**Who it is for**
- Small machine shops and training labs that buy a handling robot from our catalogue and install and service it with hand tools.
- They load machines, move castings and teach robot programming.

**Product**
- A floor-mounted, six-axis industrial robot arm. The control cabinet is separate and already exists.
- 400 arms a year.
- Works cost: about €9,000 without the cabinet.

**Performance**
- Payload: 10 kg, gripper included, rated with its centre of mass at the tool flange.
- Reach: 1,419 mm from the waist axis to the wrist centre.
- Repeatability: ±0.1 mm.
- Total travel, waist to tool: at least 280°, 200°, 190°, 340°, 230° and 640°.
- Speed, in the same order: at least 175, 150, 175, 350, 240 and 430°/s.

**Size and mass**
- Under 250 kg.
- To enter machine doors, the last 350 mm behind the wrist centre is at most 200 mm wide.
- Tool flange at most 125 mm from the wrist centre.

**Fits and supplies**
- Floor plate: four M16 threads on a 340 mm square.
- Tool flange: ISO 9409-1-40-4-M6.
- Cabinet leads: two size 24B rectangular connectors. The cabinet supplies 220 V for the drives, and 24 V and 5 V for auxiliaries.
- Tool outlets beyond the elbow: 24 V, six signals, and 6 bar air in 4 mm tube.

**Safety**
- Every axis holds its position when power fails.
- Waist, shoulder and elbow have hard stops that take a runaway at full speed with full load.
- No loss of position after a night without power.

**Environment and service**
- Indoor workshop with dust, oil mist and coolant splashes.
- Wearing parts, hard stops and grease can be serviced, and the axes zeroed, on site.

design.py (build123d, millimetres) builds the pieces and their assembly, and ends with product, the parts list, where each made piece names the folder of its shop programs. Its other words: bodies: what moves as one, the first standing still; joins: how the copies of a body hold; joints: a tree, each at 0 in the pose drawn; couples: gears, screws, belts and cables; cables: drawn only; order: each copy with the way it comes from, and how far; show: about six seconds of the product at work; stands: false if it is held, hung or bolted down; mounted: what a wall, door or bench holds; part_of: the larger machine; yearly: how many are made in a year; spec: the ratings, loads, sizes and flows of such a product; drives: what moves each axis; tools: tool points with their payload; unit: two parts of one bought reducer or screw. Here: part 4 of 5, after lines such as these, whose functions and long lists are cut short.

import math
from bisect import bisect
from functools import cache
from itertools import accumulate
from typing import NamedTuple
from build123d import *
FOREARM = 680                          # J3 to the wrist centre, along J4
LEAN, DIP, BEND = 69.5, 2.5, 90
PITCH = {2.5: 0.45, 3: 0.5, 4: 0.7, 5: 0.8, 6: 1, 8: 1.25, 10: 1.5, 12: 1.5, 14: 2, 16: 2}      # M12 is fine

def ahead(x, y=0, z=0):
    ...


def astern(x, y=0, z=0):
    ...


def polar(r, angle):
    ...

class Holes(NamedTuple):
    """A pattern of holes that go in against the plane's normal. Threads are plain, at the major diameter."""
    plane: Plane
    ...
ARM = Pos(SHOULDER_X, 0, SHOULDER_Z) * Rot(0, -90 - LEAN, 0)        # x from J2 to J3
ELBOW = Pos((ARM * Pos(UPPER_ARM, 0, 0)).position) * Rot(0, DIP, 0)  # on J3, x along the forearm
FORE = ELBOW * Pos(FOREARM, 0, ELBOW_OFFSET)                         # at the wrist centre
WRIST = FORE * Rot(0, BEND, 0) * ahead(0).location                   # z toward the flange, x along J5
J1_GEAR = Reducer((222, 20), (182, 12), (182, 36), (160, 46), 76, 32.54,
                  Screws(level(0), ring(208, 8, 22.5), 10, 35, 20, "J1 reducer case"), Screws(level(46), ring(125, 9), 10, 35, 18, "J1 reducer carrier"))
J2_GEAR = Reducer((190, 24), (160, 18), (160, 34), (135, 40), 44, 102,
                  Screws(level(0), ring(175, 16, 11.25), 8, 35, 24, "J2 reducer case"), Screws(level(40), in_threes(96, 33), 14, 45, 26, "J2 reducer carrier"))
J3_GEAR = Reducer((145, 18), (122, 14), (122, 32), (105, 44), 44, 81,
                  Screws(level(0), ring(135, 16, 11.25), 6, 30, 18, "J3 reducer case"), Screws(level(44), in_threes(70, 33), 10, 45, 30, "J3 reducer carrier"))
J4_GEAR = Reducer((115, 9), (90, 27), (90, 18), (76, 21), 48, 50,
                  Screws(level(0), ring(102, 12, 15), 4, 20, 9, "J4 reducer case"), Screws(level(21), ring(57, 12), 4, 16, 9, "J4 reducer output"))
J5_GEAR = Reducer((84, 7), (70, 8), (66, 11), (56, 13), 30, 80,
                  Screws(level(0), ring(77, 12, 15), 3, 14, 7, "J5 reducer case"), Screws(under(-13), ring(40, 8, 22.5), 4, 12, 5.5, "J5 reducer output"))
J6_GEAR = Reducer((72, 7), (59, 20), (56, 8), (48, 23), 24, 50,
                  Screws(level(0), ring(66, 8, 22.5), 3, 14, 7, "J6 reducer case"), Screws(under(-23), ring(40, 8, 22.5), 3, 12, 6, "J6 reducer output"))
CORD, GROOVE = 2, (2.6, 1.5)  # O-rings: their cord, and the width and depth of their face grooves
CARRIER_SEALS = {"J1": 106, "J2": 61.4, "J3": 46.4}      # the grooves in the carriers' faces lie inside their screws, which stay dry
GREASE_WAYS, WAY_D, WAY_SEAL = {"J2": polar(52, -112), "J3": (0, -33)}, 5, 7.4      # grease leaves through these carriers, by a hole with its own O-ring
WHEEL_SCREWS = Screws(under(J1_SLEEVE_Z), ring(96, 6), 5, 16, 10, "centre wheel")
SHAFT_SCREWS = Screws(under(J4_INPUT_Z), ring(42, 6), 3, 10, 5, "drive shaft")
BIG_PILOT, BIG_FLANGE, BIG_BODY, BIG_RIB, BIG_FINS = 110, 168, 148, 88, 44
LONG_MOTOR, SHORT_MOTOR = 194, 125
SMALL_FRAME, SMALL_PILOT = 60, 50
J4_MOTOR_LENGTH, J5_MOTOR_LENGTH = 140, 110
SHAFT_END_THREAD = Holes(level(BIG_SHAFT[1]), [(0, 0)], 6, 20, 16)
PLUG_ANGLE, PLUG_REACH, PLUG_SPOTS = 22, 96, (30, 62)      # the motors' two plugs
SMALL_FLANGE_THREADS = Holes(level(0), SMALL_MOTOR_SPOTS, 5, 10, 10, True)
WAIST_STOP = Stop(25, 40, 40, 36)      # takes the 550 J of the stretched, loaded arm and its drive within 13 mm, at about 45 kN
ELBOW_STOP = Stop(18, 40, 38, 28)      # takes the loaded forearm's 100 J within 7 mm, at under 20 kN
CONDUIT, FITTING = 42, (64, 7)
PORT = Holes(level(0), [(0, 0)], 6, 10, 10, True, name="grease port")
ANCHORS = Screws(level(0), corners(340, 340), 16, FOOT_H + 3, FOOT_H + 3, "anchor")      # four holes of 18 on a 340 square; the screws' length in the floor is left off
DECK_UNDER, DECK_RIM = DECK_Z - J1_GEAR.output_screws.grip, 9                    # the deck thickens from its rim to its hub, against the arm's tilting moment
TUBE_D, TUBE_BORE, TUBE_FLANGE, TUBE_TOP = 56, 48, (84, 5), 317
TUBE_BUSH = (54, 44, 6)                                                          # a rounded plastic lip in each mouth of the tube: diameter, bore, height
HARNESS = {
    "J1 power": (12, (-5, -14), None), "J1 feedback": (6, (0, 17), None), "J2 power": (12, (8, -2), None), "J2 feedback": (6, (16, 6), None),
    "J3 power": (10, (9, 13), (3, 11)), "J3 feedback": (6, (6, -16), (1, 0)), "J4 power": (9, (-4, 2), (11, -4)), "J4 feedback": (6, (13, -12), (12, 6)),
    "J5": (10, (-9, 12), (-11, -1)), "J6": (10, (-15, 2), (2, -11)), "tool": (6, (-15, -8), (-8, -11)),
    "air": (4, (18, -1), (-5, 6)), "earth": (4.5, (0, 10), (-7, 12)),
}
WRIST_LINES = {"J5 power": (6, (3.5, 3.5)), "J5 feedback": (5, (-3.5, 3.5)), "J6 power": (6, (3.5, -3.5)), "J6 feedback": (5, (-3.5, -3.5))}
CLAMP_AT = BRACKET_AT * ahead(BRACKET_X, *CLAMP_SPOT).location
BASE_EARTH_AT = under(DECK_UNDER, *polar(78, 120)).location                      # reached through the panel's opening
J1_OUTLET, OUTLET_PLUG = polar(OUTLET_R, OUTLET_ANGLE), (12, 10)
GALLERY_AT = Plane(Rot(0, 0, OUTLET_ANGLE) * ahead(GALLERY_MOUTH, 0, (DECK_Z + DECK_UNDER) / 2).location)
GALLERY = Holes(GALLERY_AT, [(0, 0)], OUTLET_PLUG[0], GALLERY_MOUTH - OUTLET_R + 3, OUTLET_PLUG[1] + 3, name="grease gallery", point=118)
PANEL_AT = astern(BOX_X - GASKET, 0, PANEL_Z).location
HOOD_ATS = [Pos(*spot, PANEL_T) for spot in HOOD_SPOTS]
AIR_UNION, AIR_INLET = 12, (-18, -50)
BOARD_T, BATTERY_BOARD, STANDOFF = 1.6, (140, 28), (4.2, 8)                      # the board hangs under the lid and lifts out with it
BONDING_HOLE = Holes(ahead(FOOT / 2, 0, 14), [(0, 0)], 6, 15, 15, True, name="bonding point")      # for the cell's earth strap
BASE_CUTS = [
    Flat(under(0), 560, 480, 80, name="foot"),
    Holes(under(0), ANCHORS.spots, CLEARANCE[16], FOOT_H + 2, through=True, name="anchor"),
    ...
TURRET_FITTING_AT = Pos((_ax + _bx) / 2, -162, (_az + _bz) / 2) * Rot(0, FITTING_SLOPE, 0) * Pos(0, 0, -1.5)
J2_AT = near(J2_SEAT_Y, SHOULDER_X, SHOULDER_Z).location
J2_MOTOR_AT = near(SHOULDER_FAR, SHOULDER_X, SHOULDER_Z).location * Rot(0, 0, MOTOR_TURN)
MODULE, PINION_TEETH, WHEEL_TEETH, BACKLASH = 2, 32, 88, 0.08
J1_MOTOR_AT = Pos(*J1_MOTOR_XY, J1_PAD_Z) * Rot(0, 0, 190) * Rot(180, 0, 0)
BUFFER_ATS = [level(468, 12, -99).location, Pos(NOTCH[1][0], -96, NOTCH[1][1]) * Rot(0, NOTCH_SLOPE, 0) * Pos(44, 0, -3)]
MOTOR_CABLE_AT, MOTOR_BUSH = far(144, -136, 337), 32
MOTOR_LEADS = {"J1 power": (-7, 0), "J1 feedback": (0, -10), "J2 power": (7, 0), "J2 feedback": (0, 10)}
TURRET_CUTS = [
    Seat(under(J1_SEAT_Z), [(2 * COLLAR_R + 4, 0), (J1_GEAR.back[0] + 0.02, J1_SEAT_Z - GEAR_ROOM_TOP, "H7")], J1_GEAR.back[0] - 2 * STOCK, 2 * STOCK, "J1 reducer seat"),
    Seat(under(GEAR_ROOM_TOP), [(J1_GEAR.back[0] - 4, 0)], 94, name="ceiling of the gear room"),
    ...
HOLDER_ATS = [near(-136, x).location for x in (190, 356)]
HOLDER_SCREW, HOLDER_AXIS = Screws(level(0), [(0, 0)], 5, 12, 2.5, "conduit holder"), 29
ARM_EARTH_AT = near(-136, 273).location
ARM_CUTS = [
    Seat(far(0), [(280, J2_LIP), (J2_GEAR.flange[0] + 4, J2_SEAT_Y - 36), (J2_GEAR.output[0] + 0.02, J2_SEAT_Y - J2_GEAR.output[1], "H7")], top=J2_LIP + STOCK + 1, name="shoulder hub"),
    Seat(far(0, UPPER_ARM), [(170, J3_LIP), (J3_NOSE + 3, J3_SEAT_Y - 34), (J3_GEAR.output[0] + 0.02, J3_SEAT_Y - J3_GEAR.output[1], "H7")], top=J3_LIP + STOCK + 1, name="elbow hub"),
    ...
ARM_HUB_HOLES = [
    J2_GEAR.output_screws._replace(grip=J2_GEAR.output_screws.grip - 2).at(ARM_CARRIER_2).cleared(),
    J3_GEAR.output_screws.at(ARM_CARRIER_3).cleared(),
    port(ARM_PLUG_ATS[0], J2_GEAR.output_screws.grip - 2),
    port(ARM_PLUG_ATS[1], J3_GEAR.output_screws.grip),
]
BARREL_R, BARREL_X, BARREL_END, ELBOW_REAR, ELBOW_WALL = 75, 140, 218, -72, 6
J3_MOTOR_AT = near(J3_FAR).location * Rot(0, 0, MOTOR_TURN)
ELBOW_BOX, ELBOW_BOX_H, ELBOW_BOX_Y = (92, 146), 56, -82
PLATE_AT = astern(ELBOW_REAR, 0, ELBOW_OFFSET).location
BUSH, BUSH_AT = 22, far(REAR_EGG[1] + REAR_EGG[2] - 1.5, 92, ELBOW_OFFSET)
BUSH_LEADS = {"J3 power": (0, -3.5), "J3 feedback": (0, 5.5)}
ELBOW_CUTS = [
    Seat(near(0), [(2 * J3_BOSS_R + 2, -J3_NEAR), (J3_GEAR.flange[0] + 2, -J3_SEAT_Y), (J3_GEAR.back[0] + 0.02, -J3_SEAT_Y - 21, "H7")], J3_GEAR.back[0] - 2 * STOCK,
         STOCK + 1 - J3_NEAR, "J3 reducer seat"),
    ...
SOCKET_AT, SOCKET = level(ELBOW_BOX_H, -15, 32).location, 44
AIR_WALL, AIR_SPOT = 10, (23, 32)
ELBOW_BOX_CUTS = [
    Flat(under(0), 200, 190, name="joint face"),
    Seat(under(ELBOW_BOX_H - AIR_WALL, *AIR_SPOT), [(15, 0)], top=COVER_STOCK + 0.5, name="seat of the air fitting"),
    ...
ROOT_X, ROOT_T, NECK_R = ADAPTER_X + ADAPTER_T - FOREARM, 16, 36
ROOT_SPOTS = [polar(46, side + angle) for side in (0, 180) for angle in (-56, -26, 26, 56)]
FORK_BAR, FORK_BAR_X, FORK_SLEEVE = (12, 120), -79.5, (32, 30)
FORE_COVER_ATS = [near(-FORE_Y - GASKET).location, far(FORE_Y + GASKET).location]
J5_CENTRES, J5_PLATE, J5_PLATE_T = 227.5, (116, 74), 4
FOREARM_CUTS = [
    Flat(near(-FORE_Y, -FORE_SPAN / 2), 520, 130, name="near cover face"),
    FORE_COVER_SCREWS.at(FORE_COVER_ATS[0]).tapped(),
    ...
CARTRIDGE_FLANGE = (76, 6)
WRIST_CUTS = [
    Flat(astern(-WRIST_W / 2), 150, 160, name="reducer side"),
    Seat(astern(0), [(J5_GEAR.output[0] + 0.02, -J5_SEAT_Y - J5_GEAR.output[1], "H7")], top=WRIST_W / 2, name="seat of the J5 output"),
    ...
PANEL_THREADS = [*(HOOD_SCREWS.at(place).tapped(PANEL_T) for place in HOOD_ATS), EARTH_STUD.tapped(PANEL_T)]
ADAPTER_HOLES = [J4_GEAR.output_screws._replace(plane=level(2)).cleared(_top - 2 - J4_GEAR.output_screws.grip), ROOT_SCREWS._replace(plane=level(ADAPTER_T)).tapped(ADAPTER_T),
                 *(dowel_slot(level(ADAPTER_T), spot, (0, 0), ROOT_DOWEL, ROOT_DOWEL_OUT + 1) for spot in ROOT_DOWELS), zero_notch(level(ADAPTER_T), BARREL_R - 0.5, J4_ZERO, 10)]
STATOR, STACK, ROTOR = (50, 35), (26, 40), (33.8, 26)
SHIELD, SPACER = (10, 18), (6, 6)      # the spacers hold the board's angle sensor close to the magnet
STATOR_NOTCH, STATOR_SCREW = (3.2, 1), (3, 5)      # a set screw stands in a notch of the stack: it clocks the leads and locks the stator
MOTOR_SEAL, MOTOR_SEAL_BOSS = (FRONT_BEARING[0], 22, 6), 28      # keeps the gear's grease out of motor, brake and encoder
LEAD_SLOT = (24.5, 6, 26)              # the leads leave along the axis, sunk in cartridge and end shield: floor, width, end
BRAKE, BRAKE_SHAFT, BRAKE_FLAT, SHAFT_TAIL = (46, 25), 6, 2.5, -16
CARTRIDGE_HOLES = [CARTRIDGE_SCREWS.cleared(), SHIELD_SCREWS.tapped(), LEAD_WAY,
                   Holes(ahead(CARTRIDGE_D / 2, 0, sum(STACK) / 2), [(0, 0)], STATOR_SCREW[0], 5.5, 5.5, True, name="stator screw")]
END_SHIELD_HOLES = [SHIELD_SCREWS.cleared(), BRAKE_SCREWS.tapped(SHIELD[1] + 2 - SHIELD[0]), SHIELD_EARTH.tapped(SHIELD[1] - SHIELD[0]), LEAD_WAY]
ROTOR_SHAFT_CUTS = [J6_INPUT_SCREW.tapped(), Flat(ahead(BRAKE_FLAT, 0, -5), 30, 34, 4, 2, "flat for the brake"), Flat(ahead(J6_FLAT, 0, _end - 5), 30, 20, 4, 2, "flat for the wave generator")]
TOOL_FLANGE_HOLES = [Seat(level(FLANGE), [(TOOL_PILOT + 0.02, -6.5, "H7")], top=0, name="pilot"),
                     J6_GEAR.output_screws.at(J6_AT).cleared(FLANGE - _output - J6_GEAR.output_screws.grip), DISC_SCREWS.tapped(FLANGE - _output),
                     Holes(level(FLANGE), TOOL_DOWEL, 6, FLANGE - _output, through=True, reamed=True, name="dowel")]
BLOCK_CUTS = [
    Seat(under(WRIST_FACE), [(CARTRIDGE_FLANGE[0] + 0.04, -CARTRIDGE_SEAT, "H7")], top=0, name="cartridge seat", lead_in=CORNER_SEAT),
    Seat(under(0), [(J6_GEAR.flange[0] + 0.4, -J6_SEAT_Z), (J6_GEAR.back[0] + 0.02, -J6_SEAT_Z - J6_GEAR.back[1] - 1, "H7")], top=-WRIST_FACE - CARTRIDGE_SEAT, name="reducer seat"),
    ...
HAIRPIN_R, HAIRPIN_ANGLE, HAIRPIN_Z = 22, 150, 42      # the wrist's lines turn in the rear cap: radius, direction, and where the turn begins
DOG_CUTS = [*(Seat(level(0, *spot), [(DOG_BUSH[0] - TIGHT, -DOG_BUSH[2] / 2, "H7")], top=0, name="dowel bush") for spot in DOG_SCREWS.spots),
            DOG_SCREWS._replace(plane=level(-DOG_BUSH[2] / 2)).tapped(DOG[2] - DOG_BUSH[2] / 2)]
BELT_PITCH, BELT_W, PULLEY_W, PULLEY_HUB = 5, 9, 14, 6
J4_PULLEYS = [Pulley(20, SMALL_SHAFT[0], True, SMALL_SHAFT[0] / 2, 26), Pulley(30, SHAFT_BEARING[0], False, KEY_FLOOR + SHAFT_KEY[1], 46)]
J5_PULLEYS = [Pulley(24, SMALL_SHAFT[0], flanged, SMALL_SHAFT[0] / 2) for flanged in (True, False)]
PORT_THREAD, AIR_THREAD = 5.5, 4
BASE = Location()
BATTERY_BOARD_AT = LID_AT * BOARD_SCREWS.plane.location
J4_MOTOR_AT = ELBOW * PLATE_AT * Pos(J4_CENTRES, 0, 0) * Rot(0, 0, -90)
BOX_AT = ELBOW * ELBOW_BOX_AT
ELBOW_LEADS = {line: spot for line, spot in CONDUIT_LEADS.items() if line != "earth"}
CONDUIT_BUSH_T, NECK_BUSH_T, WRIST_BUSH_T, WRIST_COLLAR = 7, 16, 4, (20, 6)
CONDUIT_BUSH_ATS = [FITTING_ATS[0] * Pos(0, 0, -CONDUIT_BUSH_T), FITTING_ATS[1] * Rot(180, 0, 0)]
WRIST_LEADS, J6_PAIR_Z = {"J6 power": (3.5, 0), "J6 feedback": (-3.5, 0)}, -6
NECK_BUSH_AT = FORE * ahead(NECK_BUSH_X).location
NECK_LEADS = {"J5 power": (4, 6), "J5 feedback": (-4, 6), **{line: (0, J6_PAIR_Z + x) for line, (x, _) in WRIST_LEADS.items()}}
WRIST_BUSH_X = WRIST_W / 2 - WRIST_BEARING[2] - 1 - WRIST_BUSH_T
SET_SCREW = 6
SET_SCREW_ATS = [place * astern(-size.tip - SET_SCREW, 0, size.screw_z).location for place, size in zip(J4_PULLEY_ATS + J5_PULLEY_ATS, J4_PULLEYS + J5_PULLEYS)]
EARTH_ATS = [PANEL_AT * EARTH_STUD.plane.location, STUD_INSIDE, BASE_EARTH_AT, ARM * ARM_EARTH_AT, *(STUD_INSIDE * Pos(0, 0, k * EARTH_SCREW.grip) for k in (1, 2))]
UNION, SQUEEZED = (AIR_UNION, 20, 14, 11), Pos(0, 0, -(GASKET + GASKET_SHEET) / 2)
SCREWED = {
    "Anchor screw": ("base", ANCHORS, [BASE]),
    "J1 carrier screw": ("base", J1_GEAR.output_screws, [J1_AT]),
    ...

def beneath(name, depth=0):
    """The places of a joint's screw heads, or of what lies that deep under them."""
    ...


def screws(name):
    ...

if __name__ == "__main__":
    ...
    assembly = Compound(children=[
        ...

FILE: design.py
        *screws("Shaft screw"),  # Shaft screw
        *screws("J4 motor screw"),  # J4 motor screw
        *screws("J4 plate screw"),  # J4 plate screw
        *screws("Cap screw"),  # Cap screw
        *screws("Box screw"),  # Box screw
        *screws("Elbow fitting screw"),  # Elbow fitting screw
        *screws("Socket screw"),  # Socket screw
        *screws("J4 output screw"),  # J4 output screw
        *screws("Forearm screw"),  # Forearm screw
        *screws("J5 case screw"),  # J5 case screw
        *screws("J5 motor screw"),  # J5 motor screw
        *screws("J5 plate screw"),  # J5 plate screw
        *screws("Trunnion screw"),  # Trunnion screw
        *screws("Forearm cover screw"),  # Forearm cover screw
        *screws("J5 output screw"),  # J5 output screw
        *screws("Shield screw"),  # Shield screw
        *screws("Wrist earth screw"),  # Wrist earth screw
        *screws("Brake screw"),  # Brake screw
        *screws("Cartridge screw"),  # Cartridge screw
        *screws("J6 case screw"),  # J6 case screw
        *screws("Gear housing screw"),  # Gear housing screw
        *screws("Retainer screw"),  # Retainer screw
        *screws("J6 input screw"),  # J6 input screw
        *screws("Flange screw"),  # Flange screw
        *screws("Disc screw"),  # Disc screw
    ])


# ================================================================ the product
def point(frame, *p):
    return [round(v, 3) for v in (frame * Pos(*p)).position]


def way(frame, *v):
    return [round(c, 6) for c in ((frame * Pos(*v)).position - frame.position).normalized()]


def copies(name, first=1, last=None):
    return [f"{name}-{k}" for k in range(first, (last or (len(beneath(name)) if name in SCREWED else first)) + 1)]


def one(*names):
    return [f"{name}-1" for name in names]


def threads(cuts):
    return [thread for cut in cuts if isinstance(cut, Holes) for thread in cut.threads()]


def made(name, material, finish, cuts=(), **more):
    return {name: {"folder": name.lower().replace(" ", "_"), "material": material, "finish": finish, "threads": threads(cuts), **more}}


def bought(name, what, material=None, finish=None, grams=None, cuts=(), **more):
    entry = {"bought": what, "material": material, "finish": finish, "grams": grams, "threads": threads(cuts), **more}
    return {name: {key: value for key, value in entry.items() if value}}

def reducer(axis, gear, what, output, grams, input_cuts=()):
    return {**bought(f"{axis} reducer case", what, "alloy steel", "grey steel", grams[0]),
            **bought(f"{axis} reducer {output}", what, "bearing steel", "bright steel", grams[1], [gear.output_screws.tapped()]),
            **bought(f"{axis} reducer input", what, "alloy steel", "bright steel", grams[2], input_cuts)}


def servo(name, what, brake, grams, case_cuts=(), rotor_cuts=()):
    what = f"AC servo motor {what}, 220 V, with shaft seal, 24 V spring brake of {brake} N m, thermal protector and 17 bit absolute encoder"
    return {**bought(name, what, "aluminium", "black paint", grams[0], case_cuts), **bought(f"{name} rotor", what, "steel", "bright steel", grams[1], rotor_cuts)}


def bearing(name, what, grams):
    return {**bought(f"{name} bearing inner", what, "bearing steel", "bright steel", grams[0]), **bought(f"{name} bearing outer", what, "bearing steel", "bright steel", grams[1])}


def pulley(name, size, grams):
    kind = f"{'two flanges' if size.flanged else 'no flanges'}{', with hub' if size.hub else ''}"
    return bought(name, f"timing pulley HTD 5M, {size.teeth} teeth, {BELT_W} mm belt, {kind}, bore {size.bore}, keyway", "aluminium", "aluminium", grams, [size.thread()])


def stop_sleeve(name, pin, outside, length):
    return bought(name, f"polyurethane sleeve {pin} x {outside} x {length}, 95 Shore A", "TPU", "#8a6a1c plastic")


def connector(name, code, insert, mate):
    hood = f"heavy duty connector 24B, hood with {mate} insert and two latches, coded for {code}"
    return {**bought(f"{name} housing", f"heavy duty connector 24B, bulkhead housing with gasket and {insert}, coded for {code}", "aluminium", "#a9a79c paint", 260),
            **bought(f"{name} hood", hood, "aluminium", "#a9a79c paint", 330), **bought(f"{name} latch", hood, "steel", "#7a3a28 paint", 25)}


def o_ring(name, groove):
    return bought(name, f"O-ring {groove + GROOVE[0] - CORD:g} x {CORD}, NBR", "rubber NBR", "black rubber")


def male(d, length, pitch=0):
    return [{"male": True, "d": d, "pitch": pitch or PITCH[d], "from": [0, 0, 0], "to": [0, 0, -length]}]


def put(names, frame=BASE, direction=(0, 0, 1), travel=60):
    return {"put": names, "from": way(frame, *direction), "travel": travel}


def screw_in(name, travel=None, frame=0):
    """One step for the screws of a joint, along their own axis."""
    _, joint, frames, *_ = SCREWED[name]
    count = len(joint.spots)
    return put(copies(name, frame * count + 1, (frame + 1) * count), frames[frame] * joint.plane.location, travel=travel or joint.length + 25)


def group(name, *steps):
    return {"group": name, "steps": list(steps)}


def unit(axis, output):
    return one(f"{axis} reducer case", f"{axis} reducer {output}", f"{axis} reducer input")


def rings(name):
    return one(f"{name} bearing inner", f"{name} bearing outer")


def sideways(name, k, lift):
    """The forearm's screws and washers come in from the side, between its flange and its body."""
    y, z = ROOT_SPOTS[k]
    return {"put": [f"{name}-{k + 1}"], "path": [[lift * c for c in way(FORE, 1, 0, 0)], [70 * c for c in way(FORE, 0, y, z)]]}


def hinge(name, on, moves, frame, axis, limits=None):
    return {"name": name, "type": "hinge", "on": on, "moves": moves, "at": point(frame, 0, 0, 0), "axis": way(frame, *axis), **({"range": limits} if limits else {})}


def cable(d, finish, *stations):
    """Stations: body, frame, point and direction in that frame."""
    return {"d": d, "finish": finish, "through": [[body, point(frame, *p), way(frame, *v)] for body, frame, p, v in stations]}


def on(body, frame, *stations):
    return [(body, frame, p, v) for p, v in zip(stations[::2], stations[1::2])]


def bundle(*stations):
    """The sections of a bundle. The first and the last lie as their frames do, and it turns evenly about itself between them."""
    _, frame, p, _ = stations[0]
    planes = [Plane(frame * Pos(*p))]
    for _, frame, p, v in stations[1:]:
        x, before, z = planes[-1].x_dir, planes[-1].z_dir, Vector(way(frame, *v))
        planes.append(Plane(point(frame, *p), x - (before + z) * (x.dot(z) / (1 + before.dot(z))), z))
    twist = planes[-1].x_dir.get_signed_angle(Plane(frame).x_dir, planes[-1].z_dir) / (len(planes) - 1)
    return [(body, plane.location * Rot(0, 0, k * twist)) for k, ((body, *_), plane) in enumerate(zip(stations, planes))]


def along(sections, spot=(0, 0)):
    return [(body, frame, (*spot, 0), Z) for body, frame in sections]


def terminal(connector, k):
    """A line's place on the back of the power (0) or the feedback (1) connector."""
    return on("base", PANEL_AT * HOOD_ATS[connector], (0, 45 - 13 * k, -14), NZ)


def toward_the_clamp(name):
    x, y = HARNESS[name][1]
    return on("base", CLAMP_AT, (x - 18, y - 12, -80), (0.4, 0.3, 1))


def line(name, start, *onward, finish="black rubber"):
    """One line of the harness: through the clamp, round the loop, up the tube and, if it serves the arm, through the conduits."""
    d, (x, y), spot = HARNESS[name]
    arm = along(TURRET_LOOP + SHOULDER_LOOP, spot) if spot else []
    if name in ELBOW_LEADS:
        arm += [*along(ELBOW_LOOP, spot), *on("elbow", CONDUIT_BUSH_ATS[1], (*spot, CONDUIT_BUSH_T), Z)]
    return cable(d, finish, *start, *toward_the_clamp(name), *on("base", CLAMP_AT, (x, y, -4), Z), *along(WAIST_LOOP, (x, y)), *arm, *onward)


def plug(body, motor, length, k):
    """Straight into one of a large servo's two plugs: feedback (0) or power (1)."""
    return on(body, motor, (*polar(PLUG_REACH, PLUG_ANGLE), PLUG_SPOTS[k] - length), (*polar(-1, PLUG_ANGLE), 0))


def out_of_the_turret(name):
    x, y = MOTOR_LEADS[name]
    return [*on("turret", BASE, (x - 55, -8, 372 - y), (-1, -0.15, 0)), *on("turret", MOTOR_CABLE_AT.location, (x + 22, y - 12, -135), (-0.8, 0.3, 1), (x, y, -70), Z, (x, y, 3), Z)]


def out_of_the_elbow(name):
    x, y = BUSH_LEADS[name]
    return [*on("elbow", ELBOW, (97, -10, 118 - y), Y), *on("elbow", ELBOW * BUSH_AT.location, (x, y, -7), Z, (x, y, 3), Z)]


def wrist_line(name, *onward):
    """From its hybrid's end back through the motor plate, round in the rear cap, and forward through the guide tube to the forearm's neck."""
    (d, (x, y)), (a, b) = WRIST_LINES[name], ELBOW_LEADS[name[:2]]
    cap, up = ELBOW * PLATE_AT * Rot(0, 0, HAIRPIN_ANGLE), 2 * HAIRPIN_R + x
    return cable(d, SHEATH, *on("elbow", CONDUIT_BUSH_ATS[1], (a - 0.7 * x, b, CONDUIT_BUSH_T), Z), *on("elbow", ELBOW, (72 - x, -58 - x, 130 + y), (-0.8, 1, 0.1)),
                 *on("elbow", cap, (up, y, -90), Z, (up, y, 1), Z, (up, y, HAIRPIN_Z), Z, (HAIRPIN_R, y, HAIRPIN_Z + HAIRPIN_R + x), NX, (-x, y, HAIRPIN_Z), NZ),
                 *on("forearm", cap, (-x, y, ELBOW_REAR - FOREARM - ROOT_X - 10), NZ), *on("forearm", NECK_BUSH_AT, (*NECK_LEADS[name], 0), Z), *onward)


def earth(*stations):
    return cable(HARNESS["earth"][0], EARTH, *stations)


ORANGE, DARK, SHEATH, AIR, EARTH, BLACK = "#f58a14 paint", "#333336 paint", "black rubber", "blue plastic", "green plastic", "blackened steel"
X, Y, Z, NX, NY, NZ = (1, 0, 0), (0, 1, 0), (0, 0, 1), (-1, 0, 0), (0, -1, 0), (0, 0, -1)
CLOSED = LEAN + DIP
J1_STAGE = WHEEL_TEETH / PINION_TEETH
J6_MOTOR = "frameless servo motor 50 x 14, wound for 310 V, potted, with thermistor and locating notch, 0.42 N m, 4000 rpm"

BODIES = {
    "base": one("Base"),
    "turret": [*one("Turret", "J1 reducer case", "J1 case O-ring", "Wheel bearing outer", "Tube seal", "Stop dog", "Turret cover", "Conduit fitting", "Grease nipple", "J2 reducer case",
                    "J2 case O-ring", "Shoulder seal", "Motor cable bush", "Turret gasket", "Turret conduit bush"), "Grease nipple-3", *copies("Dog bush", 1, 2),
               *copies("Main servo", 1, 2), *copies("Motor O-ring", 1, 2), *copies("Shoulder buffer", 1, 2)],
    "upper arm": [*one("Upper arm", "J2 reducer carrier", "J2 carrier O-ring", "Arm cover", "J3 reducer carrier", "J3 carrier O-ring"), *copies("Lock washer", 1, 6), *copies("Screw plug", 1, 2),
                  *copies("Conduit holder", 1, 2), *copies("Port O-ring", 1, 2), "Earth tag-4"],
    "elbow": [*one("Elbow housing", "J3 reducer case", "J3 case O-ring", "Elbow seal", "J3 servo", "J4 reducer case", "J4 motor plate", "Shaft bearing outer", "J4 servo", "J4 belt",
                   "Rear cap", "Elbow box gasket", "Elbow box", "Tool socket", "Socket cap", "Roll seal", "Cap gasket", "Blanking plug", "Elbow stop pin", "Elbow stop sleeve",
                   "Cable bush", "Plate grommet", "Elbow conduit bush"), "Motor O-ring-3",
              "Conduit fitting-2", "Grease nipple-2", "Grease nipple-4", *copies("Plate dowel", 1, 2), *copies("Slot washer", 1, 4),
              *copies("Air fitting", 1, 2)],
    "forearm": [*one("Forearm", "J4 reducer output", "Roll adapter", "Guide tube", "J5 reducer case", "J5 motor plate", "J5 servo", "J5 belt", "Trunnion", "Wrist bearing inner",
                     "Guide bearing inner", "Neck bush", "Stop bar"), "Screw plug-3", *copies("Forearm dowel", 1, 2), *copies("Forearm washer", 1, 8), *copies("Slot washer", 5, 8),
                *copies("Forearm gasket", 1, 2), *copies("Forearm cover", 1, 2), *copies("Wrist stop sleeve", 1, 2), *copies("Guide bush", 1, 2)],
    "wrist": [*one("Wrist housing", "J5 reducer output", "Wrist bearing outer", "J6 cartridge", "J6 stator", "Front bearing outer", "Rear bearing outer", "End shield", "J6 brake", "Encoder board",
                   "J6 gear housing", "J6 reducer case", "Flange seal", "Seal retainer", "Bearing shim", "Wrist earth tag", "Wrist bush", "Flush nipple",
                   "Wrist plug", "Motor shaft seal", "Cartridge O-ring", "Stator screw"), "Screw plug-4", *copies("Encoder spacer", 1, 3)],
    "flange": one("Tool flange", "J6 reducer output", "Tool dowel", "Tool disc"),
    "J1 input": one("J1 reducer input", "Centre wheel", "Wheel bearing inner"),
    "J1 motor": one("Main servo rotor", "Pinion", "Pinion washer"),
    "J2 motor": ["Main servo rotor-2", "J2 reducer input-1"],
    "J3 motor": one("J3 servo rotor", "J3 reducer input"),
    "J4 input": [*one("J4 reducer input", "Drive shaft", "Shaft key", "Shaft bearing inner", "Pulley spacer", "J4 shaft pulley", "Guide bearing outer"), "Set screw-2"],
    "J4 motor": one("J4 servo rotor", "J4 motor pulley", "Set screw"),
    "J5 input": ["J5 reducer input-1", "J5 gear pulley-1", "Set screw-4"],
    "J5 motor": ["J5 servo rotor-1", "J5 pulley-1", "Set screw-3"],
    "J6 motor": one("Rotor shaft", "J6 rotor", "Front bearing inner", "Rear bearing inner", "J6 brake disc", "Encoder magnet", "J6 reducer input"),
}

# The base lies on an open stand while the robot is built, so that it is reached from below; it is anchored last
# Each belt is endless: with the motor slid in, it is hooked over the motor's flanged pulley, slid sideways onto the plain one, and tensioned; that is listed as wound
ORDER = [
    {"put": one("Base")}, put(one("Stop pin"), travel=80), put(one("Stop sleeve"), travel=80),
    put(one("Outlet plug"), GALLERY_AT.location), put(["Earth tag-3"], direction=NZ, travel=220), screw_in("Base earth screw", 220),
    group("dog", {"put": one("Stop dog")}, put(copies("Dog bush", 1, 2))),
    group("waist gear", {"put": unit("J1", "carrier")}, put(one("Centre wheel")), screw_in("Wheel screw"), put(rings("Wheel")), put(one("J1 case O-ring"), travel=90),
          put(one("J1 carrier O-ring"), direction=NZ)),
    group("turret", {"put": one("Turret")}, put(one("Tube seal"), direction=NZ, travel=100), put(["@waist gear"], direction=NZ, travel=100), screw_in("J1 case screw", 80),
          put(["@dog"], direction=NZ), screw_in("Dog screw", 35)),
    put(["@turret"], travel=100), screw_in("J1 carrier screw", 260), put(one("Tube O-ring"), direction=NZ, travel=220),
    group("tube", {"put": one("Cable tube")}, put(["Tube bush-1"], direction=NZ), put(["Tube bush-2"])), put(["@tube"], direction=NZ, travel=350), screw_in("Tube screw", 220),
    group("clamp", {"put": one("Harness bracket")}, put(one("Harness clamp"), CLAMP_AT, NZ)), put(["@clamp"], direction=NZ, travel=220), screw_in("Bracket screw", 220),
    put(one("Motor cable bush"), direction=Y, travel=100),
    group("J1 motor", {"put": one("Main servo", "Main servo rotor")}, put(one("Motor O-ring"), J1_MOTOR_AT, travel=80), put(one("Pinion"), J1_MOTOR_AT), put(one("Pinion washer"), J1_MOTOR_AT),
          screw_in("Pinion screw")),
    put(["@J1 motor"], travel=440), screw_in("J1 motor screw", 230),
    put(one("Shoulder buffer"), BUFFER_ATS[0]), screw_in("Buffer screw"), put(["Shoulder buffer-2"], BUFFER_ATS[1]), screw_in("Buffer screw", frame=1),
    group("shoulder gear", {"put": unit("J2", "carrier")}, put(one("J2 case O-ring"), J2_AT, NZ), put(one("J2 carrier O-ring", "Port O-ring"), J2_AT)),
    put(["@shoulder gear"], J2_AT, travel=220), screw_in("J2 case screw"), put(one("Shoulder seal"), J2_AT),
    group("J2 motor", {"put": ["Main servo-2", "Main servo rotor-2"]}, put(["Motor O-ring-2"], J2_MOTOR_AT, travel=80)),
    put(["@J2 motor"], direction=Y, travel=260), screw_in("J2 motor screw", 230), screw_in("J2 input screw", 80), put(["Grease nipple-1", "Grease nipple-3"], direction=Y),
    put(one("Upper arm"), direction=NY, travel=170), put(copies("Lock washer", 1, 6), direction=NY, travel=110), screw_in("J2 carrier screw", 150),
    put(copies("Screw plug", 1, 2), direction=NY, travel=110),
    group("elbow gear", {"put": unit("J3", "carrier")}, put(one("J3 case O-ring"), direction=Y), put(["J3 carrier O-ring-1", "Port O-ring-2"], direction=NY)),
    group("J3 motor", {"put": one("J3 servo", "J3 servo rotor")}, put(["Motor O-ring-3"], direction=NY, travel=80)),
    group("roll gear", {"put": unit("J4", "output")}, put(one("Drive shaft"), ELBOW, NX), screw_in("Shaft screw", 290), put(rings("Shaft"), ELBOW, NX),
          put(one("Pulley spacer"), ELBOW, NX), put(one("Shaft key"), ELBOW, NY, 20)),
    group("J4 motor", {"put": one("J4 motor plate")}, put(one("J4 servo", "J4 servo rotor"), ELBOW, X), put(copies("Slot washer", 1, 4), ELBOW, NX),
          screw_in("J4 motor screw"), put(one("J4 motor pulley"), ELBOW, NX), put(one("Set screw"), SET_SCREW_ATS[0], travel=25)),
    group("elbow", {"put": one("Elbow housing")}, put(["@elbow gear"], direction=NY, travel=100), screw_in("J3 case screw", 70), put(one("Elbow seal"), direction=NY),
          put(["@J3 motor"], direction=Y, travel=150), screw_in("J3 motor screw", 170), screw_in("J3 input screw", 90), put(one("Elbow stop pin"), direction=NY, travel=80),
          put(["Elbow stop sleeve-1", "Grease nipple-2", "Blanking plug-1"], direction=NY), put(["Grease nipple-4"], ELBOW, NX), put(one("Cable bush"), direction=Y),
          put(["@roll gear"], ELBOW, X, 340), screw_in("J4 case screw"), put(one("Roll seal"), ELBOW, X), put(copies("Plate dowel", 1, 2), ELBOW, NX), put(["@J4 motor"], ELBOW, NX, 190),
          screw_in("J4 plate screw"), put(one("Plate grommet"), ELBOW, NX),
          put(one("J4 shaft pulley"), ELBOW, NX), put(["Set screw-2"], SET_SCREW_ATS[1], travel=70), {"put": one("J4 belt"), "in_place": "wound"}),
    put(["@elbow"], direction=Y, travel=120), screw_in("J3 carrier screw", 140),
    group("adapter", {"put": one("Roll adapter")}, put(one("Guide tube"), ELBOW, NX)),
    put(["@adapter"], ELBOW, X, 370), screw_in("J4 output screw"), put(rings("Guide"), ELBOW, NX), put(one("Guide bush"), ELBOW, NX), put(["Guide bush-2"], ELBOW, X),
    group("forearm", {"put": one("Forearm")}, put(copies("Forearm dowel", 1, 2), FORE, NX), put(one("Neck bush"), FORE, NX, 90),
          put(copies("Wrist stop sleeve", 1, 2), FORE, Z, 80), put(one("Stop bar"), direction=Y, travel=140)),
    put(["@forearm"], FORE, X), *(sideways("Forearm washer", k, 2) for k in range(8)), *(sideways("Forearm screw", k, 31) for k in range(8)), put(["Screw plug-3"], FORE),
    group("wrist", {"put": one("Wrist housing")}, put(rings("Wrist"), WRIST, X), put(one("Wrist plug"), WRIST, Y)),
    put(["@wrist"], FORE, X, 120), put(unit("J5", "output"), direction=NY), screw_in("J5 case screw"), screw_in("J5 output screw", 130),
    put(one("Wrist bush"), direction=Y), put(one("Trunnion"), direction=Y), screw_in("Trunnion screw"),
    group("J5 motor", {"put": one("J5 motor plate")}, put(one("J5 servo", "J5 servo rotor"), direction=Y), screw_in("J5 motor screw"), put(one("J5 pulley"), direction=NY),
          put(["Set screw-3"], SET_SCREW_ATS[2], travel=60)),
    put(["@J5 motor"], direction=NY, travel=150), put(copies("Slot washer", 5, 8), direction=NY), screw_in("J5 plate screw"), put(one("J5 gear pulley"), direction=NY),
    put(["Set screw-4"], SET_SCREW_ATS[3], travel=60), {"put": one("J5 belt"), "in_place": "wound"},
    group("J6 shaft", {"put": one("Rotor shaft")}, put(one("J6 stator", "J6 rotor"), WRIST, NZ, 70), put(rings("Front"), WRIST), put(rings("Rear"), WRIST, NZ)),
    group("J6 motor", {"put": one("J6 cartridge")}, put(["@J6 shaft"], WRIST, NZ, 80), put(one("Stator screw"), WRIST, X, 20), put(one("Motor shaft seal"), WRIST),
          put(one("Bearing shim"), WRIST, NZ), put(one("End shield"), WRIST, NZ), screw_in("Shield screw"),
          put(one("Wrist earth tag"), WRIST, NZ), screw_in("Wrist earth screw"), put(one("J6 brake", "J6 brake disc"), WRIST, NZ),
          put(one("Encoder magnet"), WRIST, NZ), put(copies("Encoder spacer", 1, 3), WRIST, NZ), put(one("Encoder board"), WRIST, NZ), screw_in("Brake screw")),
    put(["@J6 motor"], WRIST, travel=100), screw_in("Cartridge screw"), put(one("Cartridge O-ring"), WRIST),
    group("J6 gear", {"put": one("J6 gear housing")}, put(unit("J6", "output"), WRIST, NZ), screw_in("J6 case screw"), put(one("Flange seal"), WRIST), put(one("Seal retainer"), WRIST),
          screw_in("Retainer screw"), put(one("Flush nipple"), WRIST, Y), put(["Screw plug-4"], WRIST, NY)),
    put(["@J6 gear"], WRIST), screw_in("Gear housing screw", 80), screw_in("J6 input screw"), put(one("Tool flange"), WRIST), screw_in("Flange screw"), put(one("Tool dowel"), WRIST),
    put(one("Tool disc"), WRIST), screw_in("Disc screw"),
    *(step for k, place in enumerate(FORE_COVER_ATS) for step in (put([f"Forearm gasket-{k + 1}"], FORE * place), put([f"Forearm cover-{k + 1}"], FORE * place),
            screw_in("Forearm cover screw", frame=k))),
    put(one("Cap gasket"), ELBOW, NX), put(one("Rear cap"), ELBOW, NX), screw_in("Cap screw", 100),
    group("elbow box", {"put": one("Elbow box")}, put(one("Elbow conduit bush"), BOX_AT), put(["Conduit fitting-2"], BOX_AT), screw_in("Elbow fitting screw"), put(one("Tool socket"), BOX_AT), screw_in("Socket screw"),
          put(one("Socket cap"), BOX_AT), put(one("Air fitting"), BOX_AT, NZ, 80), put(["Air fitting-2"], BOX_AT)),
    put(one("Elbow box gasket"), BOX_AT), put(["@elbow box"], BOX_AT), screw_in("Box screw"),
    put([*copies("Conduit holder", 1, 2), "Earth tag-4"], direction=NY, travel=80), screw_in("Holder screw", 90), screw_in("Holder screw", 90, 1), screw_in("Arm earth screw", 90),
    put(one("Arm cover"), direction=NY), screw_in("Arm cover screw"),
    put(one("Turret conduit bush"), TURRET_FITTING_AT, travel=25), put(one("Conduit fitting"), TURRET_FITTING_AT, travel=25), screw_in("Turret fitting screw"),
    put(one("Turret gasket"), direction=NY), put(one("Turret cover"), direction=NY), screw_in("Turret cover screw"),
    group("panel", {"put": one("Connector panel")}, put(one("Connector housing", "Feedback housing"), PANEL_AT), screw_in("Connector screw"), screw_in("Connector screw", frame=1),
          put(one("Air union", "Earth tag"), PANEL_AT), screw_in("Earth stud"),
          put(["Union nut-1", "Earth tag-2"], PANEL_AT, NZ), put(["Earth tag-5"], PANEL_AT, NZ), put(["Earth tag-6"], PANEL_AT, NZ), put(one("Earth nut"), PANEL_AT, NZ)),
    put(one("Panel gasket"), PANEL_AT), put(["@panel"], PANEL_AT), screw_in("Panel screw"),
    *(put([f"{name} hood-1", *copies(f"{name} latch", 1, 2)], PANEL_AT) for name in ("Connector", "Feedback")),
    group("lid", {"put": one("Battery lid")}, put(copies("Board standoff", 1, 2)), put(one("Battery board"), direction=NZ), screw_in("Board screw")),
    put(one("Lid gasket"), travel=20), put(["@lid"]), screw_in("Lid screw"),
    *({"put": [f"Anchor {name}-{k + 1}"], "path": [[0, 0, 40], [0, 1.5 * y, 0]]} for name in ("washer", "screw") for k, (x, y) in enumerate(ANCHORS.spots)),
]

IN_HOLDERS = [ARM * place * ahead(0, 0, HOLDER_AXIS).location * Rot(0, 0, 135) for place in HOLDER_ATS]
# The harness lies in a free loop in the drum: from the clamp to the next grip each line has 1 m or more to take the waist's 160 degrees
WAIST_LOOP = bundle(*on("base", CLAMP_AT, (0, 0, 20), Z),
                    *on("base", BASE, (40, -95, 56), X, (120, -10, 52), Y, (40, 95, 52), NX, (-32, 58, 60), (-0.45, -1, 0.3), (-18, 2, 108), (0.5, -0.35, 1), (0, 0, DECK_UNDER - 11), Z),
                    *on("turret", BASE, (0, 0, TUBE_TOP + TUBE_BUSH[2]), Z))
TURRET_LOOP = bundle(*on("turret", Pos(-43, -28, 386) * Rot(0, 0, -55) * Rot(90, 0, -105), (0, 0, 0), Z),
                     *on("turret", BASE, (-64, -92, 356), (0.25, -1, -0.55), (-28, -150, 340), (1, -0.55, 0.1)), *on("turret", CONDUIT_BUSH_ATS[0], (0, 0, 0), Z))
SHOULDER_LOOP = bundle(*on("turret", TURRET_FITTING_AT, (0, 0, 0), Z), *on("turret", BASE, (110, -178, 412), (1, -0.22, -0.17), (195, -198, 408), (1, -0.25, 0.2)),
                       *on("upper arm", ARM, (-135, -268, -16), (1, -0.7, -1), (25, -244, -26), (0.85, 1, 0.45), (101, -181, 0), (1, 0.47, 0.1)),
                       *on("upper arm", IN_HOLDERS[0], (0, 0, 0), Z))
ELBOW_LOOP = bundle(*on("upper arm", IN_HOLDERS[1], (0, 0, 0), Z),
                    *on("upper arm", ARM, (444, -189, 0), (0.85, -1, 0), (494, -248, 22), (1, -0.7, 0)),
                    *on("elbow", ELBOW, (30, -257, 53), (0.4, 0.5, 1), (80, -201, 107), (0.5, 1, 0.45)), *on("elbow", CONDUIT_BUSH_ATS[1], (0, 0, 0), Z))
# J6's pair lies in a slack wave under the far cover and turns in onto the bend's axis. It is gripped with the wrist straight, so that it twists 130 degrees either way
BEND_LOOP = bundle(*on("forearm", NECK_BUSH_AT * Pos(0, J6_PAIR_Z, NECK_BUSH_T) * Rot(0, 0, 90), (0, 0, 0), Z),
                   *on("forearm", FORE, (-318, 36, -14), (0.8, 1, -0.2), (-262, 72, -20), X, (-180, 73, 20), X, (-100, 74, -20), X, (-22, 75, 0), X, (0, 53, 0), NY),
                   *on("wrist", WRIST * astern(WRIST_BUSH_X + WRIST_BUSH_T + WRIST_COLLAR[1]).location, (0, 0, 0), Z))

# Supply rails, all from the cabinet through the two coded base connectors (power on the near side, feedback on the far side):
#   motors   six drives on a 310 V link, by shielded cables of three phases, earth and a brake pair: J1, J2 9 A (27 A peak) on 2.5 mm2 and poles of 40 A;
#            J3 5 A (15) on 1.5, J4 2.8 A (8.4) on 0.75, J5 1.6 A (4.8) and J6 1.2 A (3.6) on 0.5, all on poles of 16 A
#   brakes   24 V, one output each: J1 to J3 0.8 A, J4 to J6 0.3 A; they close without current
#   encoders 5 V, 0.1 A each, a shielded RS-485 pair, and 3.6 V from the battery board, which keeps the turns of all six counted without supply.
#            J1 to J4 have a feedback cable each; J5 and J6 have these six cores in their hybrid cables, and a tail to the feedback connector.
#            J6's encoder board also reports the stator's thermistor
#   tool     24 V, 2 A and six signals to the socket on the elbow box; an air line of 6 bar from the panel to the fitting beside it
#   earth    4 mm2 from the power connector to the panel's stud, and from there to the base and the upper arm; in the power cables to each motor's case and to J6's end shield
# Each rail is fused in the cabinet; each cell has a diode against charging, and a resistor limits a short to 33 mA
# All are torsion cables for 180 degrees a metre; the wrist's four thin lines are for 270 degrees in 0.5 m, which strains them less than 360 a metre does a cable of 10.
# The roll twists them over a straight of 0.41 m (460 degrees a metre), and the bend twists J6's over 0.44 m (300)
# The conduits are drawn without their corrugation, and the lines without their in-line plugs (side box, elbow box, far forearm cover)
# The stop button is the cabinet's
CABLES = [
    cable(CONDUIT, "black plastic", *along(SHOULDER_LOOP)),
    cable(CONDUIT, "black plastic", *along(ELBOW_LOOP)),
    *(line(name := f"J1 {kind}", terminal(1 - k, 6), *out_of_the_turret(name), *on("turret", BASE, (-175, 215, 365), (-1, 0.2, 0.8), (-205, 185, 465 - 25 * k), (0.4, -1, 0.7)),
           *plug("turret", J1_MOTOR_AT, LONG_MOTOR, k)) for k, kind in enumerate(("feedback", "power"))),
    *(line(name := f"J2 {kind}", terminal(1 - k, 5), *out_of_the_turret(name), *on("turret", BASE, (-125, 225 - 15 * k, 410), Z, (-60, 205 - 10 * k, 550), (1, -0.2, 0.3)),
           *plug("turret", J2_MOTOR_AT, LONG_MOTOR, k)) for k, kind in enumerate(("feedback", "power"))),
    *(line(name := f"J3 {kind}", terminal(1 - k, 4), *out_of_the_elbow(name), *on("elbow", ELBOW, (30, 150, 150 + 10 * k), NX, (-135, 135 - 30 * k, 60), NZ),
           *plug("elbow", ELBOW * J3_MOTOR_AT, SHORT_MOTOR, k)) for k, kind in enumerate(("feedback", "power"))),
    *(line(f"J4 {kind}", terminal(1 - k, 3), *on("elbow", ELBOW, (112 - 12 * k, -62, 150), (-0.2, 1, 1), (76 - 12 * k, -5, 202), (-0.7, 1, 0.3)),
           *on("elbow", J4_MOTOR_AT, (SMALL_FRAME / 2 + 9, 0, 20 + 12 * k - J4_MOTOR_LENGTH), (-0.15, 1, 0))) for k, kind in enumerate(("feedback", "power"))),
    line("J5", terminal(0, 2)), line("J6", terminal(0, 1)),
    *(wrist_line(name, *on("forearm", NECK_BUSH_AT, (*NECK_LEADS[name], NECK_BUSH_T), Z), *on("forearm", FORE, (-J5_CENTRES - SMALL_FRAME / 2 - 5, y, 6), X))
      for name, y in (("J5 power", 38), ("J5 feedback", 26))),
    *(wrist_line(name, *along(BEND_LOOP, spot), *on("wrist", WRIST, (WRIST_BUSH_X, *spot), NX)) for name, spot in WRIST_LEADS.items()),
    *(cable(4, SHEATH, *terminal(1, k), *toward_the_clamp(name)) for name, k in (("J5", 2), ("J6", 1))),
    line("tool", terminal(1, 0), *on("elbow", BOX_AT, (-16, 5, 4), Y), *on("elbow", BOX_AT * SOCKET_AT, (0, 0, -20), Z)),
    line("air", on("base", PANEL_AT, (*AIR_INLET, -10), NZ), *on("elbow", BOX_AT, (10, -4, -6), (0.3, 1, 0), (*AIR_SPOT, ELBOW_BOX_H - AIR_WALL - 14), Z), finish=AIR),
    earth(*on("base", PANEL_AT, (-72, 60, -10), NZ, (-50, 60, -28), X), *on("base", EARTH_ATS[1], (-6, 0, 2.3), (1, 0, -0.4))),
    earth(*on("base", EARTH_ATS[4], (6, 0, 2.3), (1, 0, 0.6)), *on("base", BASE, (-190, 50, 150), X), *on("base", BASE_EARTH_AT, (-6, 0, 2.3), (1, 0, -0.3))),
    line("earth", on("base", EARTH_ATS[5], (0, 6, 2.3), (0, 1, 0.6)), *on("upper arm", ARM * ARM_EARTH_AT, (-6, 0, 2.3), (1, 0, -0.3)), finish=EARTH),
    cable(3, "red plastic", *on("base", BATTERY_BOARD_AT, (40, -9, BOARD_T + 7), Z), *on("base", PANEL_AT, (56, -50, -45), (0.3, 1, 0)), *on("base", PANEL_AT * HOOD_ATS[1], (0, -46, -14), Z)),
    # J6's sheaths end in the wrist bush, and their cores part for stator, brake, encoder and earth; the thermistor's pair comes back from the stator to the encoder board
    cable(4, SHEATH, *on("wrist", WRIST, (WRIST_BUSH_X, 3.5, 1), (-1, -0.4, 1), (LEAD_SLOT[0] + 2.6, 0, SHIELD[0]), Z, (LEAD_SLOT[0] + 2.6, 0, SHIELD[1]), Z, (LEAD_SLOT[0] - 1, 0, STACK[0] - 3), (-1, 0, 0.6))),
    cable(2.5, SHEATH, *on("wrist", WRIST, (WRIST_BUSH_X, 3.5, -1), NX, (BRAKE[0] / 2, 3, -1), NX)),
    cable(3, SHEATH, *on("wrist", WRIST, (WRIST_BUSH_X, -3.5, -1), (-0.6, 1, -1), (25, 18, -13), (-0.2, 1, -0.6), (16, 27, -19.5), (-1, 0, -0.1), (10, 19, -19.5), (-0.5, -0.87, 0))),
    cable(1.5, EARTH, *on("wrist", WRIST, (WRIST_BUSH_X, 2, 0), (-1, -1, 0), (18, -23, 3), (-1, -0.6, 0.2), (2.5, -27, SHIELD[0] - 1), (-1, 0, 0.6))),
    cable(1.5, SHEATH, *on("wrist", WRIST, (LEAD_SLOT[0] - 1, -2, STACK[0] - 3), (1, 0, -0.6), (LEAD_SLOT[0] + 4.5, -2.2, SHIELD[1]), NZ, (LEAD_SLOT[0] + 4.5, -2.2, SHIELD[0]), NZ,
                           (22, -18, -10), (-0.3, -1, -1), (16, -26, -20.5), (-1, 0, -0.1), (10, -19, -20.5), (-0.5, 0.87, 0))),
]

product = {
    "name": "Six-axis industrial robot arm, 10 kg, 1,419 mm",
    "yearly": 400,
    "pieces": {
        # The foundry solution treats and ages the three A356 links to T6, before they are milled
        **made("Base", "cast iron", DARK, [BONDING_HOLE, *BASE_CUTS, GALLERY]), **made("Turret", "ductile iron", ORANGE, TURRET_CUTS), **made("Upper arm", "ductile iron", ORANGE, ARM_CUTS + ARM_HUB_HOLES),
        **made("Elbow housing", "aluminium A356", ORANGE, ELBOW_CUTS), **made("Elbow box", "aluminium A356", ORANGE, ELBOW_BOX_CUTS), **made("Rear cap", "aluminium A356", ORANGE),
        **made("Forearm", "aluminium A356", ORANGE, FOREARM_CUTS), **made("Forearm cover", "aluminium A356", ORANGE), **made("Wrist housing", "aluminium A356", ORANGE, WRIST_CUTS),
        **made("Connector panel", "mild steel S235", DARK, PANEL_THREADS), **made("Battery lid", "steel DC01", "#55554e paint"), **made("Turret cover", "steel DC01", ORANGE),
        **made("Arm cover", "aluminium 5052-H32", ORANGE), **made("J5 motor plate", "mild steel S235", "zinc steel"), **made("Seal retainer", "steel DC01", BLACK),
        **made("Panel gasket", "rubber NBR", "black rubber"), **made("Lid gasket", "rubber NBR", "black rubber"), **made("Turret gasket", "silicone", "#c86a10 rubber"),
        **made("Elbow box gasket", "silicone", "#c86a10 rubber"), **made("Cap gasket", "silicone", "#c86a10 rubber"), **made("Forearm gasket", "silicone", "#c86a10 rubber"),
        **made("Cable tube", "steel C45", BLACK), **made("Centre wheel", "case-hardening steel 16MnCr5", "bright steel"), **made("Pinion", "case-hardening steel 16MnCr5", "bright steel"),
        **made("Drive shaft", "aluminium 7075-T6", "aluminium"), **made("Roll adapter", "aluminium 7075-T6", ORANGE, ADAPTER_HOLES), **made("Guide tube", "aluminium 6061-T6", "aluminium"),
        **made("Trunnion", "steel C45", BLACK), **made("J6 cartridge", "aluminium 6061-T6", "aluminium", CARTRIDGE_HOLES), **made("End shield", "steel C45", BLACK, END_SHIELD_HOLES),
        **made("Rotor shaft", "stainless steel 303", "stainless steel", ROTOR_SHAFT_CUTS), **made("Tool flange", "alloy steel 42CrMo4", BLACK, TOOL_FLANGE_HOLES),

        **made("Tool disc", "aluminium 6061-T6", "#e2c290 anodised aluminium"), **made("J6 gear housing", "aluminium 6061-T6", "#202022 anodised aluminium", BLOCK_CUTS),
        **made("J4 motor plate", "aluminium 6061-T6", ORANGE), **made("Stop dog", "steel C45", BLACK, DOG_CUTS), **made("Harness bracket", "steel DC01", "zinc steel"),
        **made("Stop pin", "steel C45", BLACK, [WAIST_STOP.thread()]), **made("Elbow stop pin", "steel C45", BLACK, [ELBOW_STOP.thread()]),
        **made("Battery board", "FR4", "green"), **made("Encoder board", "FR4", "green"),
        **reducer("J1", J1_GEAR, "cycloidal reducer, hollow, size 50, 32.54 to 1, 490 N m", "carrier", (5600, 7800, 1200), [WHEEL_SCREWS.tapped(8)]),
        **reducer("J2", J2_GEAR, "cycloidal reducer, compact series, size 60, carrier with six M14, 102 to 1, 600 N m", "carrier", (3500, 5400, 400)),
        **reducer("J3", J3_GEAR, "cycloidal reducer, compact series, size 25, carrier with six M10, 81 to 1, 245 N m", "carrier", (1500, 2850, 350)),
        **reducer("J4", J4_GEAR, "strain wave reducer, size 25, hollow shaft 29, input hub 48, 50 to 1, 39 N m", "output", (820, 930, 300), [SHAFT_SCREWS.tapped()]),
        **reducer("J5", J5_GEAR, "strain wave reducer, flat unit 20 with input shaft, 80 to 1, 34 N m", "output", (290, 300, 130)),
        **reducer("J6", J6_GEAR, "strain wave reducer, unit 17, 50 to 1, 16 N m", "output", (260, 300, 55)),
        **servo("Main servo", "130 frame, 2 kW, 6.4 N m, 3000 rpm", 15, (6400, 2000), rotor_cuts=[SHAFT_END_THREAD]),
        **servo("J3 servo", "130 frame, 1 kW, 3.2 N m, 3000 rpm", 8, (4300, 1200), rotor_cuts=[SHAFT_END_THREAD]),
        **servo("J4 servo", "60 frame, 400 W, 1.27 N m, 5000 rpm", 1.3, (1350, 350), [SMALL_FLANGE_THREADS]),
        **servo("J5 servo", "60 frame, 200 W, 0.64 N m, 5000 rpm", 1.3, (1000, 250), [SMALL_FLANGE_THREADS]),
        **bought("J6 stator", J6_MOTOR, "laminated silicon steel", "copper", 112),
        **bought("J6 rotor", J6_MOTOR, "steel ring with neodymium magnets", "nickel", 42),
        **bought("J6 brake", "spring-applied brake 46 x 25 with D-bore 6, 24 V, 0.5 N m", "mild steel S235", "zinc steel", 177),
        **bought("J6 brake disc", "spring-applied brake 46 x 25 with D-bore 6, 24 V, 0.5 N m", "steel", "black", 13),
        **bought("Encoder magnet", "MAGNET 6x2.5"),      # magnetised across its diameter
        # All ball bearings have C3 clearance; all but the centre wheel's are sealed and greased for life
        **bearing("Wheel", "thin section bearing 80 x 100 x 10, radial, C3, 15 kN", (55, 95)), **bearing("Shaft", "thin section bearing 35 x 47 x 7, radial, C3, 4.4 kN", (10, 19)),
        **bearing("Wrist", "thin section bearing 50 x 65 x 7, radial, C3, 6.1 kN", (18, 32)), **bearing("Guide", "thin section bearing 25 x 32 x 4, radial, C3, 1.1 kN", (2.5, 4.5)),
        **bearing("Front", "deep groove ball bearing 10 x 22 x 6, C3, 2.7 kN", (4, 6)), **bearing("Rear", "deep groove ball bearing 8 x 19 x 6, C3, 2.2 kN", (3, 4.5)),
        **bought("Bearing shim", "shim ring DIN 988, 13 x 19 x 0.5", "steel", "bright steel"),
        **pulley("J4 motor pulley", J4_PULLEYS[0], 27), **pulley("J4 shaft pulley", J4_PULLEYS[1], 33), **pulley("J5 pulley", J5_PULLEYS[0], 36), **pulley("J5 gear pulley", J5_PULLEYS[1], 32),
        **bought("J4 belt", "timing belt round-tooth 5 mm, 9 wide, endless, 235 long, 47 teeth", "rubber", "black rubber", 7, flexible=True),
        **bought("J5 belt", "timing belt round-tooth 5 mm, 9 wide, endless, 575 long, 115 teeth", "rubber", "black rubber", 17, flexible=True),
        **bought("Shaft key", "parallel key DIN 6885-3, 5 x 3 x 18", "steel C45", "bright steel"),
        **o_ring("J1 case O-ring", J1_GEAR.back[0]), **o_ring("J2 case O-ring", J2_GEAR.back[0]), **o_ring("J3 case O-ring", J3_GEAR.back[0]), **o_ring("Motor O-ring", BIG_PILOT),
        **{name: entry for axis, groove in CARRIER_SEALS.items() for name, entry in o_ring(f"{axis} carrier O-ring", groove).items()}, **o_ring("Tube O-ring", TUBE_D), **o_ring("Port O-ring", WAY_SEAL),
        **bought("Tube seal", "shaft seal 56 x 72 x 8, NBR", "rubber NBR", "black rubber"), **bought("Flange seal", "shaft seal 50 x 64 x 6, NBR", "rubber NBR", "black rubber"),
        **bought("Motor shaft seal", "shaft seal {} x {} x {}, NBR".format(*MOTOR_SEAL), "rubber NBR", "black rubber"),
        **bought("Cartridge O-ring", f"O-ring {CARTRIDGE_FLANGE[0] - 1} x {CORD}, NBR", "rubber NBR", "black rubber"),
        **bought("Shoulder seal", "V-ring VL-190, axial face seal for shafts of 185 to 195, NBR", "rubber NBR", "black rubber"),
        **bought("Elbow seal", "V-ring VL-110, axial face seal for shafts of 105 to 115, NBR", "rubber NBR", "black rubber"),
        **bought("Roll seal", "axial face seal 117 x 150 x 4, NBR", "rubber NBR", "black rubber"),
        **bought("Cable bush", "split cable grommet 22, strain relief for two cables", "rubber", "black rubber"),
        **bought("Motor cable bush", "split cable grommet 32, strain relief for four cables", "rubber", "black rubber"), **bought("Blanking plug", "blind grommet 24", "rubber", "black rubber"),
        **bought("Harness clamp", "split strain relief insert 48, clamp for twelve cables and a tube", "rubber NBR", "black rubber"),
        **bought("Turret conduit bush", "split strain relief insert 42, grommet for eight cables and a tube", "rubber NBR", "black rubber"),
        **bought("Elbow conduit bush", "split strain relief insert 42, grommet for seven cables and a tube", "rubber NBR", "black rubber"),
        **bought("Neck bush", "split strain relief insert 44, grommet for four cables", "rubber NBR", "black rubber"),
        **bought("Wrist bush", "split strain relief grommet 49 with tie collar, for two cables", "rubber NBR", "black rubber"),
        **bought("Plate grommet", "split cable grommet 26, strain relief for four cables", "rubber", "black rubber"),
        **bought("Tube bush", "insulating end bush for a tube of 48 bore", "PA6", "black plastic"), **bought("Guide bush", "insulating end bush for a tube of 22 bore", "PA6", "black plastic"),
        **stop_sleeve("Stop sleeve", WAIST_STOP.d, WAIST_STOP.sleeve, WAIST_STOP.height), **stop_sleeve("Elbow stop sleeve", ELBOW_STOP.d, ELBOW_STOP.sleeve, ELBOW_STOP.height),
        **stop_sleeve("Wrist stop sleeve", FORK_BAR[0], *FORK_SLEEVE), **bought("Stop bar", f"ISO2338 {FORK_BAR[0]}x{FORK_BAR[1]}"),
        **bought("Dog bush", "hardened dowel bush 8.5 x 12 x 10", "alloy steel", "bright steel"),
        **bought("Shoulder buffer", "polyurethane buffer 28 x 25, 95 Shore A, on a steel washer for M6", "TPU", "#c8901c plastic"),      # its washer is not drawn apart
        **connector("Connector", "power", "pin insert of 8 poles for 40 A, 16 for 16 A, 12 for 10 A and earth, 500 V", "socket"),
        **connector("Feedback", "feedback", "socket insert of 64 poles for 10 A, 250 V", "pin"),
        **bought("Conduit fitting", "flange fitting for 42 mm corrugated conduit", "PA6", "black plastic", 25),
        **bought("Conduit holder", "one-screw holder for 42 mm corrugated conduit", "PA6", "black plastic", 12),
        **bought("Tool socket", "circular socket, size 28, 12 poles, square flange, 10 A", "zinc", "nickel", 60),
        **bought("Socket cap", "dust cap for circular socket, size 28", "TPE", "black plastic", 10),
        **bought("Grease nipple", "grease nipple M6", "steel", "zinc steel", 4, threads=male(6, PORT_THREAD)),
        **bought("Flush nipple", "flush grease nipple DIN 3405, M6", "brass", "brass", 2, threads=male(6, PORT_THREAD)),
        **bought("Screw plug", "screw plug M6 with seal", "steel", BLACK, 4, threads=male(6, PORT_THREAD)),
        **bought("Outlet plug", "taper screw plug DIN 906, M12x1.5, hexagon socket", "steel", BLACK, 7, threads=male(*OUTLET_PLUG)),
        **bought("Wrist plug", f"ISO7380 M{PORT.d}x{PORT.d}", finish="zinc steel"), **bought("Stator screw", "ISO4026 M{}x{}".format(*STATOR_SCREW)),
        **bought("Air fitting", "push-in pneumatic fitting M5, 4 mm tube, straight, 10 bar", "brass", "brass", 8, threads=male(5, AIR_THREAD)),
        **bought("Air union", "push-in bulkhead union M12x1, 4 mm tube, 10 bar", "brass", "nickel", 22, threads=male(*UNION[:2], 1)), **bought("Union nut", "ISO4035 M12x1"),
        **bought("Anchor washer", "ISO7089 M16"), **bought("Forearm washer", "ISO7089 M8", finish=BLACK), **bought("Slot washer", "ISO7089 M5"),
        **bought("Lock washer", "conical lock washer 14.5 x 24 x 2", "spring steel", BLACK), **bought("Pinion washer", "shaft end washer 6.4 x 30 x 2", "steel", BLACK),
        **bought("Pulley spacer", "spacer ring for a shaft of 35, 1 thick", "steel", BLACK), **bought("Earth nut", "ISO4032 M6"),
        # The earth tags are toothed ring terminals that bite through the paint; only their rings are drawn
        **bought("Earth tag", "earthing washer M6", "brass", "brass"), **bought("Wrist earth tag", "earthing washer M2.5", "brass", "brass"),
        **bought("Board standoff", f"STANDOFF M3x{STANDOFF[1]}"), **bought("Encoder spacer", "spacer sleeve 3.2 x {} x {}".format(*SPACER), "brass", "brass"),
        **bought("Plate dowel", "ISO2338 5x16"), **bought("Forearm dowel", "ISO2338 6x24"), **bought("Tool dowel", "ISO2338 6x14"), **bought("Set screw", f"ISO4026 M4x{SET_SCREW}"),
        **{name: {"bought": f"{kind[0] if kind else 'ISO4762'} M{joint.size}x{joint.length}", "finish": "zinc steel" if kind else BLACK}
           for name, (_, joint, _, *kind) in SCREWED.items() if joint is not ANCHORS},
        **bought("Anchor screw", "socket head screw M16 into the floor plate, drawn as far as the floor", "alloy steel", BLACK, threads=male(16, ANCHORS.length), hosted=True),
    },
    "bodies": {body: listed + [copy for name, entry in SCREWED.items() if entry[0] == body for copy in copies(name)] for body, listed in BODIES.items()},
    "joins": [[f"{a}-1", f"{b}-1", how] for a, b, how in (
        ("Wheel bearing inner", "Centre wheel", "press"), ("Tube seal", "Turret", "press"), ("Shoulder seal", "J2 reducer case", "press"),
        ("Elbow seal", "J3 reducer case", "press"), ("Roll seal", "Elbow housing", "press"), ("Cable bush", "Elbow housing", "press"), ("Plate grommet", "J4 motor plate", "press"),
        ("Shaft bearing inner", "Drive shaft", "press"), ("Socket cap", "Tool socket", "press"), ("Guide tube", "Roll adapter", "glue"), ("Wrist bearing outer", "Wrist housing", "press"),
        ("J6 stator", "J6 cartridge", "press"), ("J6 rotor", "Rotor shaft", "glue"), ("Encoder magnet", "Rotor shaft", "glue"),
        ("Front bearing inner", "Rotor shaft", "press"), ("Rear bearing inner", "Rotor shaft", "press"), ("Guide bearing outer", "Drive shaft", "press"),
        ("Harness clamp", "Harness bracket", "press"), ("Motor cable bush", "Turret", "press"), ("Turret conduit bush", "Turret", "press"), ("Elbow conduit bush", "Elbow box", "press"),
        ("Neck bush", "Forearm", "press"), ("Wrist bush", "Wrist housing", "press"), ("Flange seal", "J6 gear housing", "press"), ("Tool dowel", "Tool flange", "press"),
        ("Blanking plug", "Elbow housing", "press"), ("Stop pin", "Base", "glue"), ("Stop sleeve", "Stop pin", "press"), ("Elbow stop pin", "Elbow housing", "glue"),
        ("Motor shaft seal", "J6 cartridge", "press"), ("Elbow stop sleeve", "Elbow stop pin", "press"), ("Stop bar", "Forearm", "press"))]
    + [[f"{a}-{k}", f"{b}-1", how] for k in (1, 2) for a, b, how in (
        ("Board standoff", "Battery lid", "press"), ("Plate dowel", "Elbow housing", "press"), ("Forearm dowel", "Forearm", "press"), ("Dog bush", "Stop dog", "press"),
        ("Tube bush", "Cable tube", "press"), ("Guide bush", "Guide tube", "press"), ("Wrist stop sleeve", "Stop bar", "press"), ("Connector latch", "Connector housing", "snap"), ("Feedback latch", "Feedback housing", "snap"))],
